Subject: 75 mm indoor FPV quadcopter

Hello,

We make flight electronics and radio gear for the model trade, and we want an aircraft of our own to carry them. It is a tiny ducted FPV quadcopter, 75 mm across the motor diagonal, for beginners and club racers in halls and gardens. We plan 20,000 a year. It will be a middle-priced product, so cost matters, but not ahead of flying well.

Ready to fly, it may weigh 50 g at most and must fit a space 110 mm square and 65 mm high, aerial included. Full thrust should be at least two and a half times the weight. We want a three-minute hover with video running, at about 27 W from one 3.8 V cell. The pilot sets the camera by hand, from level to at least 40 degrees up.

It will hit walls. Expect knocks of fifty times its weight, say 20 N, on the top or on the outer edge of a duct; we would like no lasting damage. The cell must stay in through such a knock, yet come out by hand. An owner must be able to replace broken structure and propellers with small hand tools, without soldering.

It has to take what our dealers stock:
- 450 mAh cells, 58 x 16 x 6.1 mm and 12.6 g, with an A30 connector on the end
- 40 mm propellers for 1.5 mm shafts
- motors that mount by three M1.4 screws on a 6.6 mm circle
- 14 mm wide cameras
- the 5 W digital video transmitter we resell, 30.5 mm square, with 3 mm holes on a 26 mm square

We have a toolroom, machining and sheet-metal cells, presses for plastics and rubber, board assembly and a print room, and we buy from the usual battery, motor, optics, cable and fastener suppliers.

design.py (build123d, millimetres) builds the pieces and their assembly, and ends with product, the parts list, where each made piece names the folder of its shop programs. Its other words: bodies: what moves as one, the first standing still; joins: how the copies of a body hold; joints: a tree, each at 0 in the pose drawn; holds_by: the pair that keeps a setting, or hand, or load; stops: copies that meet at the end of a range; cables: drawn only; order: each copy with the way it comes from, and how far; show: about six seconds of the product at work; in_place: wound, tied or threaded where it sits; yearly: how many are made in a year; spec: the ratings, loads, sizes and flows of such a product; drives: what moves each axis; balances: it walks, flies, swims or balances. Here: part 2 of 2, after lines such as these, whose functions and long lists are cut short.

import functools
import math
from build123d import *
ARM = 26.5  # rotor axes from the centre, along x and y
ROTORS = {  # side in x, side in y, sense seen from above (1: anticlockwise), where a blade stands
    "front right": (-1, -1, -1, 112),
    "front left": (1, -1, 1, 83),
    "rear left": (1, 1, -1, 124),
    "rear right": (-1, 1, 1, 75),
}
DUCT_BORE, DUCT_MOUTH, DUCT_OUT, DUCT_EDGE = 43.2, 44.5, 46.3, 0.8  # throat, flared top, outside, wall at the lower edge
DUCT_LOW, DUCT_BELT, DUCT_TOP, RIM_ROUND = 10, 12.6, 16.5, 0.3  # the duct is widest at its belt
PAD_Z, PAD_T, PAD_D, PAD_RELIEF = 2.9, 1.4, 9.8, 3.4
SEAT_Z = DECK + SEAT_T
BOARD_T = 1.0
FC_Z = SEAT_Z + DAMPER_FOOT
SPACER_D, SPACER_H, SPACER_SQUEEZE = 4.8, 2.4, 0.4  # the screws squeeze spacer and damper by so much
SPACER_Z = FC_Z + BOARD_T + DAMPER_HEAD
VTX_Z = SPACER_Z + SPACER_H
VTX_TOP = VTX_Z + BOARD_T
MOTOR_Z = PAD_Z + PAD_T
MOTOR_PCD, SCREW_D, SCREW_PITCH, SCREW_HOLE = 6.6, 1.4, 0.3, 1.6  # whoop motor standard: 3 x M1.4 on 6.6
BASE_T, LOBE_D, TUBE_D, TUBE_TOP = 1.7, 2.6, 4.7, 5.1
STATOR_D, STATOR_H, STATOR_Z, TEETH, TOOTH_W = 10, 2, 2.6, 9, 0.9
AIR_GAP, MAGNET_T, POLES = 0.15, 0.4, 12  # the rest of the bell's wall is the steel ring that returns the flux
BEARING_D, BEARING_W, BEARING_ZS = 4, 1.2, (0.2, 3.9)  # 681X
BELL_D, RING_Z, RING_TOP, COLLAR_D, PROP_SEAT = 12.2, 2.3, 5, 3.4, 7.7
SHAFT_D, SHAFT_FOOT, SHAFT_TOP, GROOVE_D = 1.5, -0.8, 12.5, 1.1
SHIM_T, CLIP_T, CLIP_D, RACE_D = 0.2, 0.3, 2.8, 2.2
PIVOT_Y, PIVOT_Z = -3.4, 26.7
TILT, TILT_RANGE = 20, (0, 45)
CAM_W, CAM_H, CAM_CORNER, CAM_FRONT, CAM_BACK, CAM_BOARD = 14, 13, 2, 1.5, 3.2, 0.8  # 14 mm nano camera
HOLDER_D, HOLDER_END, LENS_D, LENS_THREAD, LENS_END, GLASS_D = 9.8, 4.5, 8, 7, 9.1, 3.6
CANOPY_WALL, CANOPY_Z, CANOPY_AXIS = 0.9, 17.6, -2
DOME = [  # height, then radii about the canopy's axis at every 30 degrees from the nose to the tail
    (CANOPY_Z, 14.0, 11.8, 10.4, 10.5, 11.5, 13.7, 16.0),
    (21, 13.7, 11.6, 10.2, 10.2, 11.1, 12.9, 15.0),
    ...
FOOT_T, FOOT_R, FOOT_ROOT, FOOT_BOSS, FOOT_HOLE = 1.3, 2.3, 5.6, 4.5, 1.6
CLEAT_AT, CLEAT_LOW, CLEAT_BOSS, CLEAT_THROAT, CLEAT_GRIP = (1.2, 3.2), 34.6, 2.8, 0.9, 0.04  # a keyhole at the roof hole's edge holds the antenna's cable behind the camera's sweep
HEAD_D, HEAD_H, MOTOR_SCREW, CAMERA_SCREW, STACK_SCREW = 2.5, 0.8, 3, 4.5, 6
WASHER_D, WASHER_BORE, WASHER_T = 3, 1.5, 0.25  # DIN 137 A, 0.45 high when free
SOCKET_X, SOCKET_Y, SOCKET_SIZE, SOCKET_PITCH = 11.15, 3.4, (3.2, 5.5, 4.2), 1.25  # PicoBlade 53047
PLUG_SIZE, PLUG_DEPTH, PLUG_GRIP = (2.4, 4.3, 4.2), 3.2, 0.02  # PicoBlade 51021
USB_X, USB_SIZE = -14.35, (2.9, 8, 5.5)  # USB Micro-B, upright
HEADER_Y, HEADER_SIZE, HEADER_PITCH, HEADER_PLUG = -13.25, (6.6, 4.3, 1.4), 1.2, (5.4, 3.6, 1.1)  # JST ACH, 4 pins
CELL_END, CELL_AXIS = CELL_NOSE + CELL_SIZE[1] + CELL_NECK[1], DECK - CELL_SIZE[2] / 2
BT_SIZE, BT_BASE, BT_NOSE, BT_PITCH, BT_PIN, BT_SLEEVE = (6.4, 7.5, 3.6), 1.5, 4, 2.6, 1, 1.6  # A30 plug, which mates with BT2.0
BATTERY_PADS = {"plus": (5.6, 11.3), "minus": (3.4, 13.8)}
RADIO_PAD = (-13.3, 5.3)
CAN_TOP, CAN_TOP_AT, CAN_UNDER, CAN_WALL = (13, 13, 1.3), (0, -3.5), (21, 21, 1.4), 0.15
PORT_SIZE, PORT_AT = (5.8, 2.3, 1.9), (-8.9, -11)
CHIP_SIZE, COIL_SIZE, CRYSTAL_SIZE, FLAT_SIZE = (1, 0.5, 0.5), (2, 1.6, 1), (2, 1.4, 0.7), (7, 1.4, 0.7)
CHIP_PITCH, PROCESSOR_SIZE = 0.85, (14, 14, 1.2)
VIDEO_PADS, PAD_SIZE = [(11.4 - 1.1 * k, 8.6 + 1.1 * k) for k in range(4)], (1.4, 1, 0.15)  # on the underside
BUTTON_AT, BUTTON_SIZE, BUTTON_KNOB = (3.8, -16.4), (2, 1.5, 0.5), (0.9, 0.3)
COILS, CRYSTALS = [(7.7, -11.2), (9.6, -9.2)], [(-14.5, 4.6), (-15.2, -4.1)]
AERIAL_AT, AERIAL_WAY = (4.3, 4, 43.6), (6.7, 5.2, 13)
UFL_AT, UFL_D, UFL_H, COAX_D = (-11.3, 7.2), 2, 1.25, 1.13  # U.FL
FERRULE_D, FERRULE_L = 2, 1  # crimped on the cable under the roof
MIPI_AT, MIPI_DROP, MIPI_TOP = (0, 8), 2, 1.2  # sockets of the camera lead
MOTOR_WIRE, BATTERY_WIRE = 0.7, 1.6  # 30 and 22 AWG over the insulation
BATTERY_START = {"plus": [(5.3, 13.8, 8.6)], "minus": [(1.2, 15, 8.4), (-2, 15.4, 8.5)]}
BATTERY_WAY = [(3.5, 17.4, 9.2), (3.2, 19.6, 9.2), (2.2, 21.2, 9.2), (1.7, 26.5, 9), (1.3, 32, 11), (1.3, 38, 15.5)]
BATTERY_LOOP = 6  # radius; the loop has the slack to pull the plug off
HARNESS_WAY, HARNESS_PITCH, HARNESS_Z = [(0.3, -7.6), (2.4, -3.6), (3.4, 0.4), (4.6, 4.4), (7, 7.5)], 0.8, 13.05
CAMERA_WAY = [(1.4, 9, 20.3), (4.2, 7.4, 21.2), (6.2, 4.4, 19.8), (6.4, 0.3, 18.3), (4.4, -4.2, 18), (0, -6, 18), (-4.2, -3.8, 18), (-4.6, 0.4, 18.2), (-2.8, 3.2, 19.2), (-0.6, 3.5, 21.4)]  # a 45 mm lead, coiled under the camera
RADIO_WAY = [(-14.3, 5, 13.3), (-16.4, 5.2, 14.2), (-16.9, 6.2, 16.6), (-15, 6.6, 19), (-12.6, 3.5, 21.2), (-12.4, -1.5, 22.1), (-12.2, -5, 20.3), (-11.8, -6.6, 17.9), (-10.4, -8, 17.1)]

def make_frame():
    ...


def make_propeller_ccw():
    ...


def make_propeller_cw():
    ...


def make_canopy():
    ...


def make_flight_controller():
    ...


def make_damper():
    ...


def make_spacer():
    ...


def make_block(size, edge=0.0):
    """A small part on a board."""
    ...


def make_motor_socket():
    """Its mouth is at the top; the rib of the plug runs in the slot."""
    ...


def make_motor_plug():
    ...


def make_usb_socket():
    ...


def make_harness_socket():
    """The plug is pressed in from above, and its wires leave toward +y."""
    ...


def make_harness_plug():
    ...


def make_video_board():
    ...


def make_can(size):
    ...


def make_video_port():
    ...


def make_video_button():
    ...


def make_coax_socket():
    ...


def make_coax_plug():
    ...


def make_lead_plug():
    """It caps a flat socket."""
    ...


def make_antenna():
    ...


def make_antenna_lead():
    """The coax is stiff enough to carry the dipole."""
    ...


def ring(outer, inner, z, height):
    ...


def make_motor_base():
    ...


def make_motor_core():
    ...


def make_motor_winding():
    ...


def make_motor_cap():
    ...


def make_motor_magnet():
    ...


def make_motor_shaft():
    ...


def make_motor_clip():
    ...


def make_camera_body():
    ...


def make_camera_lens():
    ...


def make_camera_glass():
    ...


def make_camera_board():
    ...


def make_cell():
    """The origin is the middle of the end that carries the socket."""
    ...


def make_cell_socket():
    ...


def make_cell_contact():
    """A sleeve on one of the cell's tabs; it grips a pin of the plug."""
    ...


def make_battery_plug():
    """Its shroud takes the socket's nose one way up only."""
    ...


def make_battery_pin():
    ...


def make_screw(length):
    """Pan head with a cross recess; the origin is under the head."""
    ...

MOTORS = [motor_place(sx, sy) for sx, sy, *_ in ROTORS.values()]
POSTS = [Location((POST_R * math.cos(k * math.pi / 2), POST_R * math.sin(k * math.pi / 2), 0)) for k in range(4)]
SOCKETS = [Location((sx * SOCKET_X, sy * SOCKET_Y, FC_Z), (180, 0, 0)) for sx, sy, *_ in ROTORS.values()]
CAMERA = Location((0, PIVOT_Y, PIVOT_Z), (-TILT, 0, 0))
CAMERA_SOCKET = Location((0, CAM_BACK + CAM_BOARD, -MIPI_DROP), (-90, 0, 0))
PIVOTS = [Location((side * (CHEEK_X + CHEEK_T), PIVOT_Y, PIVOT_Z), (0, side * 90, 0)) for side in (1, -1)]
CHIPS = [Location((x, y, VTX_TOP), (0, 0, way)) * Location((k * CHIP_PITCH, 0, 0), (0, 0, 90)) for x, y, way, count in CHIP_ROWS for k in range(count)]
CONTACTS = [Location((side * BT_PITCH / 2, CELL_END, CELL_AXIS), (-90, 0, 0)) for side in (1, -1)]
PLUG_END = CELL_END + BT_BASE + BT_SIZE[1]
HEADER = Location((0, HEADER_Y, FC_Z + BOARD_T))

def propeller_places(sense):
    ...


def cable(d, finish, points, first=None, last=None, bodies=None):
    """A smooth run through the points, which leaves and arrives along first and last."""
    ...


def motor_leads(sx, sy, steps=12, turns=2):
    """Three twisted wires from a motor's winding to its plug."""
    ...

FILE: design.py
def battery_leads():
    """Over the cell and the rear tie, on both sides of the damper, down through the one window before the rear web, and round to the plug."""
    leads = []
    for pole, colour, side in (("plus", "red", 1), ("minus", "black", -1)):
        pad, pin_x = Vector(*BATTERY_PADS[pole], FC_Z), side * BT_PITCH / 2
        loop = [(pin_x, PLUG_END + BATTERY_LOOP * math.sin(k * math.pi / 6), CELL_AXIS + BATTERY_LOOP * (1 + math.cos(k * math.pi / 6))) for k in range(7)]
        points = [pad, *BATTERY_START[pole], *((side * x, y, z) for x, y, z in BATTERY_WAY), *loop]
        leads.append(cable(BATTERY_WIRE, f"{colour} silicone", points, first=Vector(BATTERY_START[pole][0]) - pad + (0, 0, -2), last=(0, -1, 0)))
    return leads


def harness():
    """Supply, ground and two serial lines, from the plug to the pads under the video transmitter."""
    run, wires = Edge.make_spline([Vector(*p, HARNESS_Z) for p in HARNESS_WAY]), []
    for k, (end, colour) in enumerate(zip(VIDEO_PADS, ("red", "black", "white", "grey"))):
        start = HEADER * Pos((1.5 - k) * HEADER_PITCH, HEADER_SIZE[1] / 2, HEADER_SIZE[2] - HEADER_PLUG[2] / 2)
        points = [run @ (i / 4) + (run % (i / 4)).cross(Vector(0, 0, 1)) * (1.5 - k) * HARNESS_PITCH for i in range(5)]
        wires.append(cable(MOTOR_WIRE, f"{colour} silicone", [start.position, *points, (*end, VTX_Z - PAD_SIZE[2])], first=(0, 1, 0.2), last=(0.4, 0.4, 1)))
    return wires


if __name__ == "__main__":
    ccw, cw, damper, spacer = make_propeller_ccw(), make_propeller_cw(), make_damper(), make_spacer()
    base, core, winding, cap, magnet, shaft, clip = make_motor_base(), make_motor_core(), make_motor_winding(), make_motor_cap(), make_motor_magnet(), make_motor_shaft(), make_motor_clip()
    outer_ring, inner_ring = ring(BEARING_D, RACE_D + 0.1, 0, BEARING_W), ring(RACE_D, SHAFT_D, 0, BEARING_W)
    flux_ring = ring(BELL_D, STATOR_D + 2 * (AIR_GAP + MAGNET_T), RING_Z, RING_TOP - RING_Z)
    shim = ring(RACE_D, SHAFT_D, BEARING_ZS[0] - SHIM_T, SHIM_T)
    motor_screw, camera_screw, stack_screw = make_screw(MOTOR_SCREW), make_screw(CAMERA_SCREW), make_screw(STACK_SCREW)
    washer, socket, plug = ring(WASHER_D, WASHER_BORE, 0, WASHER_T), make_motor_socket(), make_motor_plug()
    chip, coil, crystal, lead_plug = make_block(CHIP_SIZE), make_block(COIL_SIZE, 0.2), make_block(CRYSTAL_SIZE, 0.2), make_lead_plug()
    contact, pin, pad = make_cell_contact(), make_battery_pin(), make_block(PAD_SIZE, 0.3)
    assembly = Compound(children=[
        Location() * make_frame(),  # Frame-1
        *[motor * base for motor in MOTORS],  # Motor base
        *[motor * core for motor in MOTORS],  # Motor stator core
        *[motor * winding for motor in MOTORS],  # Motor winding
        *[motor * Pos(Z=z) * outer_ring for motor in MOTORS for z in BEARING_ZS],  # Motor bearing outer ring
        *[motor * Pos(Z=z) * inner_ring for motor in MOTORS for z in BEARING_ZS],  # Motor bearing inner ring
        *[motor * shaft for motor in MOTORS],  # Motor shaft
        *[motor * cap for motor in MOTORS],  # Motor rotor cap
        *[motor * flux_ring for motor in MOTORS],  # Motor rotor ring
        *[motor * Rot(Z=360 * k / POLES) * magnet for motor in MOTORS for k in range(POLES)],  # Motor magnet
        *[motor * shim for motor in MOTORS],  # Motor shim
        *[motor * clip for motor in MOTORS],  # Motor clip
        *[motor * Rot(Z=60 + 120 * k) * Location((MOTOR_PCD / 2, 0, -PAD_T), (180, 0, 0)) * motor_screw for motor in MOTORS for k in range(3)],  # Motor screw
        *[place * ccw for place in propeller_places(1)],  # Propeller CCW
        *[place * cw for place in propeller_places(-1)],  # Propeller CW
        *[post * Pos(Z=SEAT_Z) * damper for post in POSTS],  # Damper
        Location((0, 0, FC_Z)) * make_flight_controller(),  # Flight controller-1
        *[place * socket for place in SOCKETS],  # Motor socket
        *[place * Pos(Z=SOCKET_SIZE[2] - PLUG_DEPTH) * plug for place in SOCKETS],  # Motor plug
        Location((USB_X, 0, FC_Z), (180, 0, 0)) * make_usb_socket(),  # USB socket-1
        HEADER * make_harness_socket(),  # Harness socket-1
        HEADER * make_harness_plug(),  # Harness plug-1
        *[post * Pos(Z=SPACER_Z - SPACER_SQUEEZE / 2) * spacer for post in POSTS],  # Board spacer
        Location((0, 0, VTX_Z)) * make_video_board(),  # Video board-1
        Location((*CAN_TOP_AT, VTX_TOP), (0, 0, 45)) * make_can(CAN_TOP),  # Video radio shield-1
        Location((0, 0, VTX_Z), (180, 0, 45)) * make_can(CAN_UNDER),  # Video processor shield-1
        Location((0, 0, VTX_Z), (180, 0, 45)) * make_block(PROCESSOR_SIZE),  # Video processor-1
        Location((*PORT_AT, VTX_TOP), (0, 0, -45)) * make_video_port(),  # Video port-1
        Location((*BUTTON_AT, VTX_TOP), (0, 0, 45)) * make_video_button(),  # Video button-1
        *[place * chip for place in CHIPS],  # Video capacitor
        *[Location((*at, VTX_TOP), (0, 0, 45)) * coil for at in COILS],  # Video inductor
        *[Location((*at, VTX_TOP), (0, 0, math.copysign(45, at[1]))) * crystal for at in CRYSTALS],  # Video crystal
        *[Location((*at, VTX_Z), (180, 0, -45)) * pad for at in VIDEO_PADS],  # Video solder pad
        Location((*UFL_AT, VTX_TOP), (0, 0, 45)) * make_coax_socket(),  # Video coax socket-1
        Location((*MIPI_AT, VTX_TOP)) * make_block(FLAT_SIZE, 0.3),  # Video camera socket-1
        Location((*UFL_AT, VTX_TOP)) * make_coax_plug(),  # Antenna plug-1
        Location() * make_antenna_lead(),  # Antenna lead-1
        Location((*CLEAT_AT, CLEAT_LOW - FERRULE_L)) * ring(FERRULE_D, COAX_D, 0, FERRULE_L),  # Antenna ferrule-1
        Plane(AERIAL_AT, z_dir=AERIAL_WAY).location * make_antenna(),  # Antenna-1
        Location() * make_canopy(),  # Canopy-1
        CAMERA * make_camera_body(),  # Camera body-1
        CAMERA * make_camera_lens(),  # Camera lens-1
        CAMERA * make_camera_glass(),  # Camera glass-1
        CAMERA * make_camera_board(),  # Camera sensor board-1
        *[place * lead_plug for place in (Location((*MIPI_AT, VTX_TOP)), CAMERA * CAMERA_SOCKET)],  # Camera lead plug
        *[pivot * washer for pivot in PIVOTS],  # Camera spring washer
        *[pivot * Pos(Z=WASHER_T) * camera_screw for pivot in PIVOTS],  # Camera screw
        *[post * Pos(Z=CANOPY_Z + FOOT_T) * stack_screw for post in POSTS],  # Stack screw
        Location((0, CELL_END, CELL_AXIS)) * make_cell(),  # Cell-1
        Location((0, CELL_END, CELL_AXIS)) * make_cell_socket(),  # Cell socket-1
        *[place * contact for place in CONTACTS],  # Cell contact
        Location((0, CELL_END + BT_BASE, CELL_AXIS)) * make_battery_plug(),  # Battery plug-1
        *[place * pin for place in CONTACTS],  # Battery plug pin
    ])


def copies(name, count, group=0):
    """The names of one group of count copies."""
    return [f"{name}-{group * count + k + 1}" for k in range(count)]


def stator(k):
    return [*(f"Motor {name}-{k + 1}" for name in ("base", "stator core", "winding")), *copies("Motor bearing outer ring", 2, k)]


def rotor(k):
    return [*(f"Motor {name}-{k + 1}" for name in ("shaft", "rotor cap", "rotor ring", "shim", "clip")), *copies("Motor bearing inner ring", 2, k), *copies("Motor magnet", POLES, k)]


def male(length, pitch):
    return [{"male": True, "d": SCREW_D, "pitch": pitch, "from": [0, 0, 0], "to": [0, 0, -length]}]


def female(start, end):
    return {"male": False, "d": SCREW_D, "pitch": SCREW_PITCH, "from": list(start), "to": list(end)}


def part_of(unit, material, finish, grams, **more):
    return {"bought": unit, "material": material, "finish": finish, "grams": grams, **more}


MOTOR = "brushless outrunner motor 1002, 20000 KV, 3.8 V 5 A, shaft 1.5, magnets N42SH"
PROPELLER = "whoop propeller 40 mm, three blades, for a 1.5 mm shaft"  # a catalogue part, sold in sets of two and two
VIDEO = "digital HD video transmitter module 1S, 3.1 to 5 V 5 W, 5.8 GHz 350 mW"
CAMERA_UNIT = "HD nano camera module 14 mm, 1080p, 170 degrees"
AERIAL_UNIT = "5.8 GHz sleeve dipole antenna on 1.13 mm coaxial cable with U.FL plug"
CELL = "lithium polymer stick cell 1S HV, 3.8 V, 450 mAh, 75C, A30"
BATTERY_PLUG = "A30 plug, solid 1 mm pins, 15 A, 30 A in a burst"
PROPELLERS = ["Propeller CW-1", "Propeller CCW-1", "Propeller CW-2", "Propeller CCW-2"]  # in the order of ROTORS
CAMERA_PARTS = ["Camera body-1", "Camera lens-1", "Camera glass-1", "Camera sensor board-1"]
ANTENNA_PARTS = ["Antenna plug-1", "Antenna lead-1", "Antenna ferrule-1", "Antenna-1"]
VIDEO_PARTS = [*(f"Video {name}-1" for name in ("board", "radio shield", "processor shield", "processor", "port", "button", "coax socket", "camera socket")),
               *copies("Video capacitor", len(CHIPS)), *copies("Video inductor", len(COILS)), *copies("Video crystal", len(CRYSTALS)), *copies("Video solder pad", len(VIDEO_PADS))]
UP, DOWN = [0, 0, 1], [0, 0, -1]


def spin(*turns):
    """So many turns of each rotor, each in its own sense."""
    return {name: 360 * n * ROTORS[name][2] for name, n in zip(ROTORS, turns)}


product = {
    "name": "75 mm ducted FPV quadcopter",
    "yearly": 20000,
    "pieces": {
        "Frame": {"folder": "frame", "material": "PP", "finish": "#4b4b47 plastic"},
        "Canopy": {"folder": "canopy", "material": "PP", "finish": "black plastic"},
        "Propeller CCW": part_of(f"{PROPELLER}, anticlockwise", "PC", "#b5392f plastic", 0.39),
        "Propeller CW": part_of(f"{PROPELLER}, clockwise", "PC", "#b5392f plastic", 0.39),
        "Damper": {"folder": "damper", "material": "silicone", "finish": "black rubber"},
        "Board spacer": {"folder": "board_spacer", "material": "silicone", "finish": "black rubber"},
        "Flight controller": {"folder": "flight_controller", "material": "FR4", "finish": "black plastic"},
        "Motor base": part_of(MOTOR, "aluminium 7075", "black anodised", 0.2, threads=[female(at.position, at.position + (0, 0, BASE_T)) for at in PolarLocations(MOTOR_PCD / 2, 3, 60)]),
        "Motor stator core": part_of(MOTOR, "electrical steel", "dark grey paint", 0.53),
        "Motor winding": part_of(MOTOR, "copper", "copper", 0.42),
        "Motor bearing outer ring": part_of(MOTOR, "bearing steel 100Cr6", "steel", 0.06),
        "Motor bearing inner ring": part_of(MOTOR, "bearing steel 100Cr6", "steel", 0.02),
        "Motor shaft": part_of(MOTOR, "hardened shaft steel", "steel", 0.19),
        "Motor rotor cap": part_of(MOTOR, "aluminium 7075", "chrome", 0.17),
        "Motor rotor ring": part_of(MOTOR, "mild steel", "blackened steel", 0.43),
        "Motor magnet": part_of(MOTOR, "neodymium", "nickel", 0.015),
        "Motor shim": part_of(MOTOR, "brass", "brass", 0.004),
        "Motor clip": part_of(MOTOR, "spring steel", "blackened steel", 0.01),
        "Motor screw": part_of("cross pan head screw M1.4x3 with thread lock", "steel", "nickel", 0.06, threads=male(MOTOR_SCREW, SCREW_PITCH)),
        "Camera screw": part_of("cross pan head screw M1.4x4.5 with nylon locking patch, black", "steel", "blackened steel", 0.07, threads=male(CAMERA_SCREW, SCREW_PITCH)),
        "Camera spring washer": part_of("curved spring washer DIN 137 A 1.4", "spring steel", "blackened steel", 0.01),  # drawn as pressed flat
        "Stack screw": part_of("cross pan head tapping screw for plastics 1.4x6", "steel", "nickel", 0.08, threads=male(STACK_SCREW, -0.45)),
        "Motor socket": part_of("PicoBlade header 1.25 mm, 3 pins, upright", "PA66", "white plastic", 0.09),
        "Motor plug": part_of("PicoBlade plug 1.25 mm, 3 pins", "PA66", "white plastic", 0.06),
        "USB socket": part_of("USB Micro-B socket, upright", "stainless steel", "steel", 0.3),
        "Harness socket": part_of("JST ACH header 1.2 mm, 4 pins, 2 A", "PA9T", "white plastic", 0.04),
        "Harness plug": part_of("JST ACH plug 1.2 mm, 4 pins, 2 A", "PBT", "white plastic", 0.04),
        "Video board": part_of(VIDEO, "FR4", "#1c1c1a plastic", 3.0),
        "Video radio shield": part_of(VIDEO, "nickel silver", "nickel", 0.3),
        "Video processor shield": part_of(VIDEO, "nickel silver", "nickel", 0.7),
        "Video processor": part_of(VIDEO, "silicon in epoxy", "black plastic", 0.7),
        "Video port": part_of(VIDEO, "PA66", "white plastic", 0.06),
        "Video button": part_of(VIDEO, "stainless steel and LCP", "nickel", 0.01),
        "Video capacitor": part_of(VIDEO, "ceramic", "tin", 0.002),
        "Video inductor": part_of(VIDEO, "ferrite", "grey plastic", 0.02),
        "Video crystal": part_of(VIDEO, "ceramic", "gold", 0.01),
        "Video solder pad": part_of(VIDEO, "tinned copper", "tin", 0.002),
        "Video coax socket": part_of(VIDEO, "brass", "gold", 0.02),
        "Video camera socket": part_of(VIDEO, "LCP", "black plastic", 0.03),
        "Antenna plug": part_of(AERIAL_UNIT, "phosphor bronze", "nickel", 0.05),
        "Antenna lead": part_of(AERIAL_UNIT, "copper wire in FEP", "black plastic", 0.13, flexible=True),
        "Antenna ferrule": part_of(AERIAL_UNIT, "brass", "nickel", 0.018),
        "Antenna": part_of(AERIAL_UNIT, "brass in shrink sleeve", "black plastic", 0.4),
        "Camera body": part_of(CAMERA_UNIT, "PC", "black plastic", 0.7, threads=[female((side * CAM_W / 2, 0, 0), (side * LENS_THREAD / 2, 0, 0)) for side in (1, -1)]),
        "Camera lens": part_of(CAMERA_UNIT, "PC and glass", "#111113 plastic", 0.7),
        "Camera glass": part_of(CAMERA_UNIT, "glass", "#1b2233 plastic", 0.03),
        "Camera sensor board": part_of(CAMERA_UNIT, "FR4", "black plastic", 0.5),
        "Camera lead plug": part_of("micro-coax plug, 20 pins, 0.3 mm", "steel and LCP", "nickel", 0.04),
        "Cell": part_of(CELL, "foil pouch, lithium polymer", "#1d1d1d plastic", 12.4),
        "Cell socket": part_of(CELL, "PA66", "white plastic", 0.1),
        "Cell contact": part_of(CELL, "brass", "gold", 0.045),
        "Battery plug": part_of(BATTERY_PLUG, "PA66", "white plastic", 0.12),
        "Battery plug pin": part_of(BATTERY_PLUG, "brass", "gold", 0.045),
    },
    "bodies": {
        "frame": ["Frame-1"],
        **{f"{name} rotor": [*rotor(k), PROPELLERS[k]] for k, name in enumerate(ROTORS)},
        "camera": [*CAMERA_PARTS, "Camera lead plug-2", *copies("Camera screw", 2)],
    },
    "joins": [
        *[[PROPELLERS[k], f"Motor shaft-{k + 1}", "press"] for k in range(4)],  # by hand, with a finger under the shaft
        *[[name, "Flight controller-1", "solder"] for name in (*copies("Motor socket", 4), "USB socket-1", "Harness socket-1")],
        # All plugs hold by their sprung contacts and come off by hand
        *[[f"Motor plug-{k + 1}", f"Motor socket-{k + 1}", "press"] for k in range(4)],
        ["Antenna plug-1", "Video coax socket-1", "press"],
        ["Harness plug-1", "Harness socket-1", "press"],
        ["Antenna lead-1", "Canopy-1", "press"],  # sideways into the keyhole; a pull on the antenna ends at the ferrule under the roof
        ["Antenna lead-1", "Antenna plug-1", "crimp"],  # this and the next two are the antenna maker's
        ["Antenna ferrule-1", "Antenna lead-1", "crimp"],
        ["Antenna-1", "Antenna lead-1", "solder"],
        ["Camera lead plug-1", "Video camera socket-1", "press"],
        ["Camera lead plug-2", "Camera sensor board-1", "press"],
        ["Cell-1", "Frame-1", "clamp"],  # the straps are drawn free, a little closer than the cell that they grip
        ["Cell socket-1", "Cell-1", "glue"],  # the cell's maker tapes it on
        *[[f"Battery plug pin-{k}", f"Cell contact-{k}", "press"] for k in (1, 2)],
    ],
    "joints": [
        *[{"name": name, "type": "hinge", "on": "frame", "moves": f"{name} rotor", "at": [sx * ARM, sy * ARM, MOTOR_Z + STATOR_Z], "axis": UP} for name, (sx, sy, *_) in ROTORS.items()],
        {"name": "camera tilt", "type": "hinge", "on": "frame", "moves": "camera", "at": [0, PIVOT_Y, PIVOT_Z], "axis": [-1, 0, 0], "range": [end - TILT for end in TILT_RANGE], "holds_by": ["Camera body-1", "Canopy-1"]},
    ],
    "stops": [
        {"joint": "camera tilt", "at": TILT_RANGE[0] - TILT, "between": ["Camera body-1", "Canopy-1"]},
        {"joint": "camera tilt", "at": TILT_RANGE[1] - TILT, "between": ["Camera body-1", "Canopy-1"]},
    ],
    # 20000 KV is 0.48 mN m an ampere: 5 A steady and 6 A for 3 s, less 0.5 A of idling; at 40000 rpm a propeller takes about 1.7 mN m and gives 35 g
    "drives": [{"joint": name, "by": [f"Motor stator core-{k + 1}", f"Motor rotor ring-{k + 1}"], "rated": 0.0021, "peak": 0.0026, "speed": 40000 * 6, "brake": False} for k, name in enumerate(ROTORS)],
    "balances": True,
    # Rails
    #   VBAT  the cell, 3.0 to 4.35 V, by the keyed battery plug, two 22 AWG leads on J1, fuses F1 and F2 (30 A together), and the shunt R1;
    #         7 A in a hover, and in bursts of seconds 18 A at full speed and 26 A with all four motors at their peak
    #   +4V8  step-up converter U6, 1.2 A, which holds while the cell sags to 2 V: video transmitter and regulator U4; if it stops, D1 passes the cell
    #   +3V3  regulator U4, 0.15 A, from +4V8, from USB or, should both fail, from the cell: processor U1, gyro U2, receiver U3
    # Loads
    #   four motors       5 A each and 6 A at peak from VBAT: controllers U11 to U14, half-bridges Q1 to Q24, sockets J11 to J14, three twisted 30 AWG
    #                     leads each; as is usual in such aircraft, the plugs run above their catalogue's 1 A, in the propellers' wash
    #   rotor position    from the idle phase, by the same leads and a 1k resistor in each; there are no encoders or brakes
    #   video transmitter 1.05 A from +4V8 and two serial lines, by the four-wire harness that plugs into J3
    #   camera            fed and read by the video transmitter, through the micro-coax bundle
    #   antennas          video by 1.13 mm coax and U.FL; receiver by a quarter-wave wire on J4, at the end of a 50 ohm line
    #   stop              U1 stops all four controllers when disarmed or when the radio is lost; the plug isolates the cell
    #   cell              U1 warns of a low cell, but nothing cuts it off in flight; it is charged off the aircraft, and USB carries only settings
    #   USB               socket J2; both data lines pass the TVS array U7 on their way to U1
    "cables": [
        *[lead for sx, sy, *_ in ROTORS.values() for lead in motor_leads(sx, sy)],
        *battery_leads(),
        *harness(),
        cable(0.8, "grey plastic", [(*MIPI_AT, VTX_TOP + MIPI_TOP), *CAMERA_WAY, (CAMERA * CAMERA_SOCKET * Pos(Z=MIPI_TOP)).position], first=UP, bodies=["frame"] * (len(CAMERA_WAY) + 1) + ["camera"]),
        cable(0.5, "#6b4038 plastic", [(*RADIO_PAD, FC_Z + BOARD_T), *RADIO_WAY], first=(-0.3, 0, 1)),
    ],
    "order": [
        {"put": ["Frame-1"]},
        *[{"put": [*stator(k), *rotor(k)], "from": UP, "travel": 20} for k in range(4)],
        {"put": copies("Motor screw", 12), "from": DOWN, "travel": 6},
        {"group": "controller", "steps": [
            {"put": ["Flight controller-1"]},
            {"put": copies("Motor socket", 4), "from": DOWN, "travel": 5},
            {"put": ["USB socket-1"], "from": DOWN, "travel": 5},
            {"put": ["Harness socket-1"], "from": UP, "travel": 5},
            {"put": copies("Damper", 4), "from": UP, "travel": 6},
        ]},
        {"put": ["@controller"], "from": UP, "travel": 20},  # its battery plug hangs on the leads and goes first, through the rear window
        {"put": copies("Motor plug", 4), "from": DOWN, "travel": 12},
        {"put": copies("Board spacer", 4), "from": UP, "travel": 8},
        {"put": ["Harness plug-1"], "from": UP, "travel": 6},  # the transmitter comes with its harness, and is held beside the frame meanwhile
        {"put": VIDEO_PARTS, "from": UP, "travel": 10},
        {"group": "head", "steps": [
            {"put": ["Canopy-1"]},
            {"group": "camera", "steps": [{"put": CAMERA_PARTS}, {"put": ["Camera lead plug-2"], "from": [0, 1, 0], "travel": 6}]},
            {"put": ["@camera"], "path": [[0, 1.2, 0], [0, 0, -22]]},
            *[{"put": [f"Camera {name}-{k}"], "from": [side, 0, 0], "travel": 15} for k, side in ((1, 1), (2, -1)) for name in ("spring washer", "screw")],
            {"put": ANTENNA_PARTS, "in_place": "threaded"},  # plug first, down through the roof hole and out of the right arch
        ]},
        {"put": ["Camera lead plug-1"], "from": UP, "travel": 6},  # the lead lets the head be held 30 mm to the side meanwhile
        {"put": ["@head"], "from": UP, "travel": 15},  # the antenna's socket lies outside the canopy, so its plug is pressed on from above
        {"put": copies("Stack screw", 4), "from": UP, "travel": 30},
        {"put": PROPELLERS, "from": UP, "travel": 12},
        {"put": ["Cell-1", "Cell socket-1", *copies("Cell contact", 2)], "from": [0, 1, 0], "travel": 85},
        {"put": ["Battery plug-1", *copies("Battery plug pin", 2)], "from": [0, 1, 0], "travel": 20},
    ],
    "show": [
        {"move": {"camera tilt": TILT_RANGE[0] - TILT}, "seconds": 0.6},
        {"move": {"camera tilt": TILT_RANGE[1] - TILT}, "seconds": 0.9},
        {"move": {"camera tilt": 0, **spin(1, 1, 1, 1)}, "seconds": 1},  # armed, idling
        {"move": spin(5, 5, 5, 5), "seconds": 1.4, "steady": True},  # climb
        {"move": spin(7, 7, 9, 9), "seconds": 1.1, "steady": True},  # pitch forward
        {"move": spin(11, 9, 13, 11), "seconds": 1.1, "steady": True},  # yaw
    ],
    "spec": {
        "grams": 43,  # an estimate: about 30 g dry, and a 13 g cell
        "size": [99.5, 99.5, None], "volts": 3.8, "watts": 27, "run_hours": 0.05,  # in a hover
        "loads": [  # full thrust, and knocks of 50 times the weight
            *[{"on": name, "newtons": 0.4, "way": UP} for name in PROPELLERS],
            {"on": "Canopy-1", "newtons": 20, "way": DOWN, "at": [0, CANOPY_AXIS - 2, DOME[-1][0]]},
            {"on": "Frame-1", "newtons": 20, "way": [0, 1, 0], "at": [ARM, -ARM - DUCT_OUT / 2, DUCT_BELT]},
        ],
    },
}
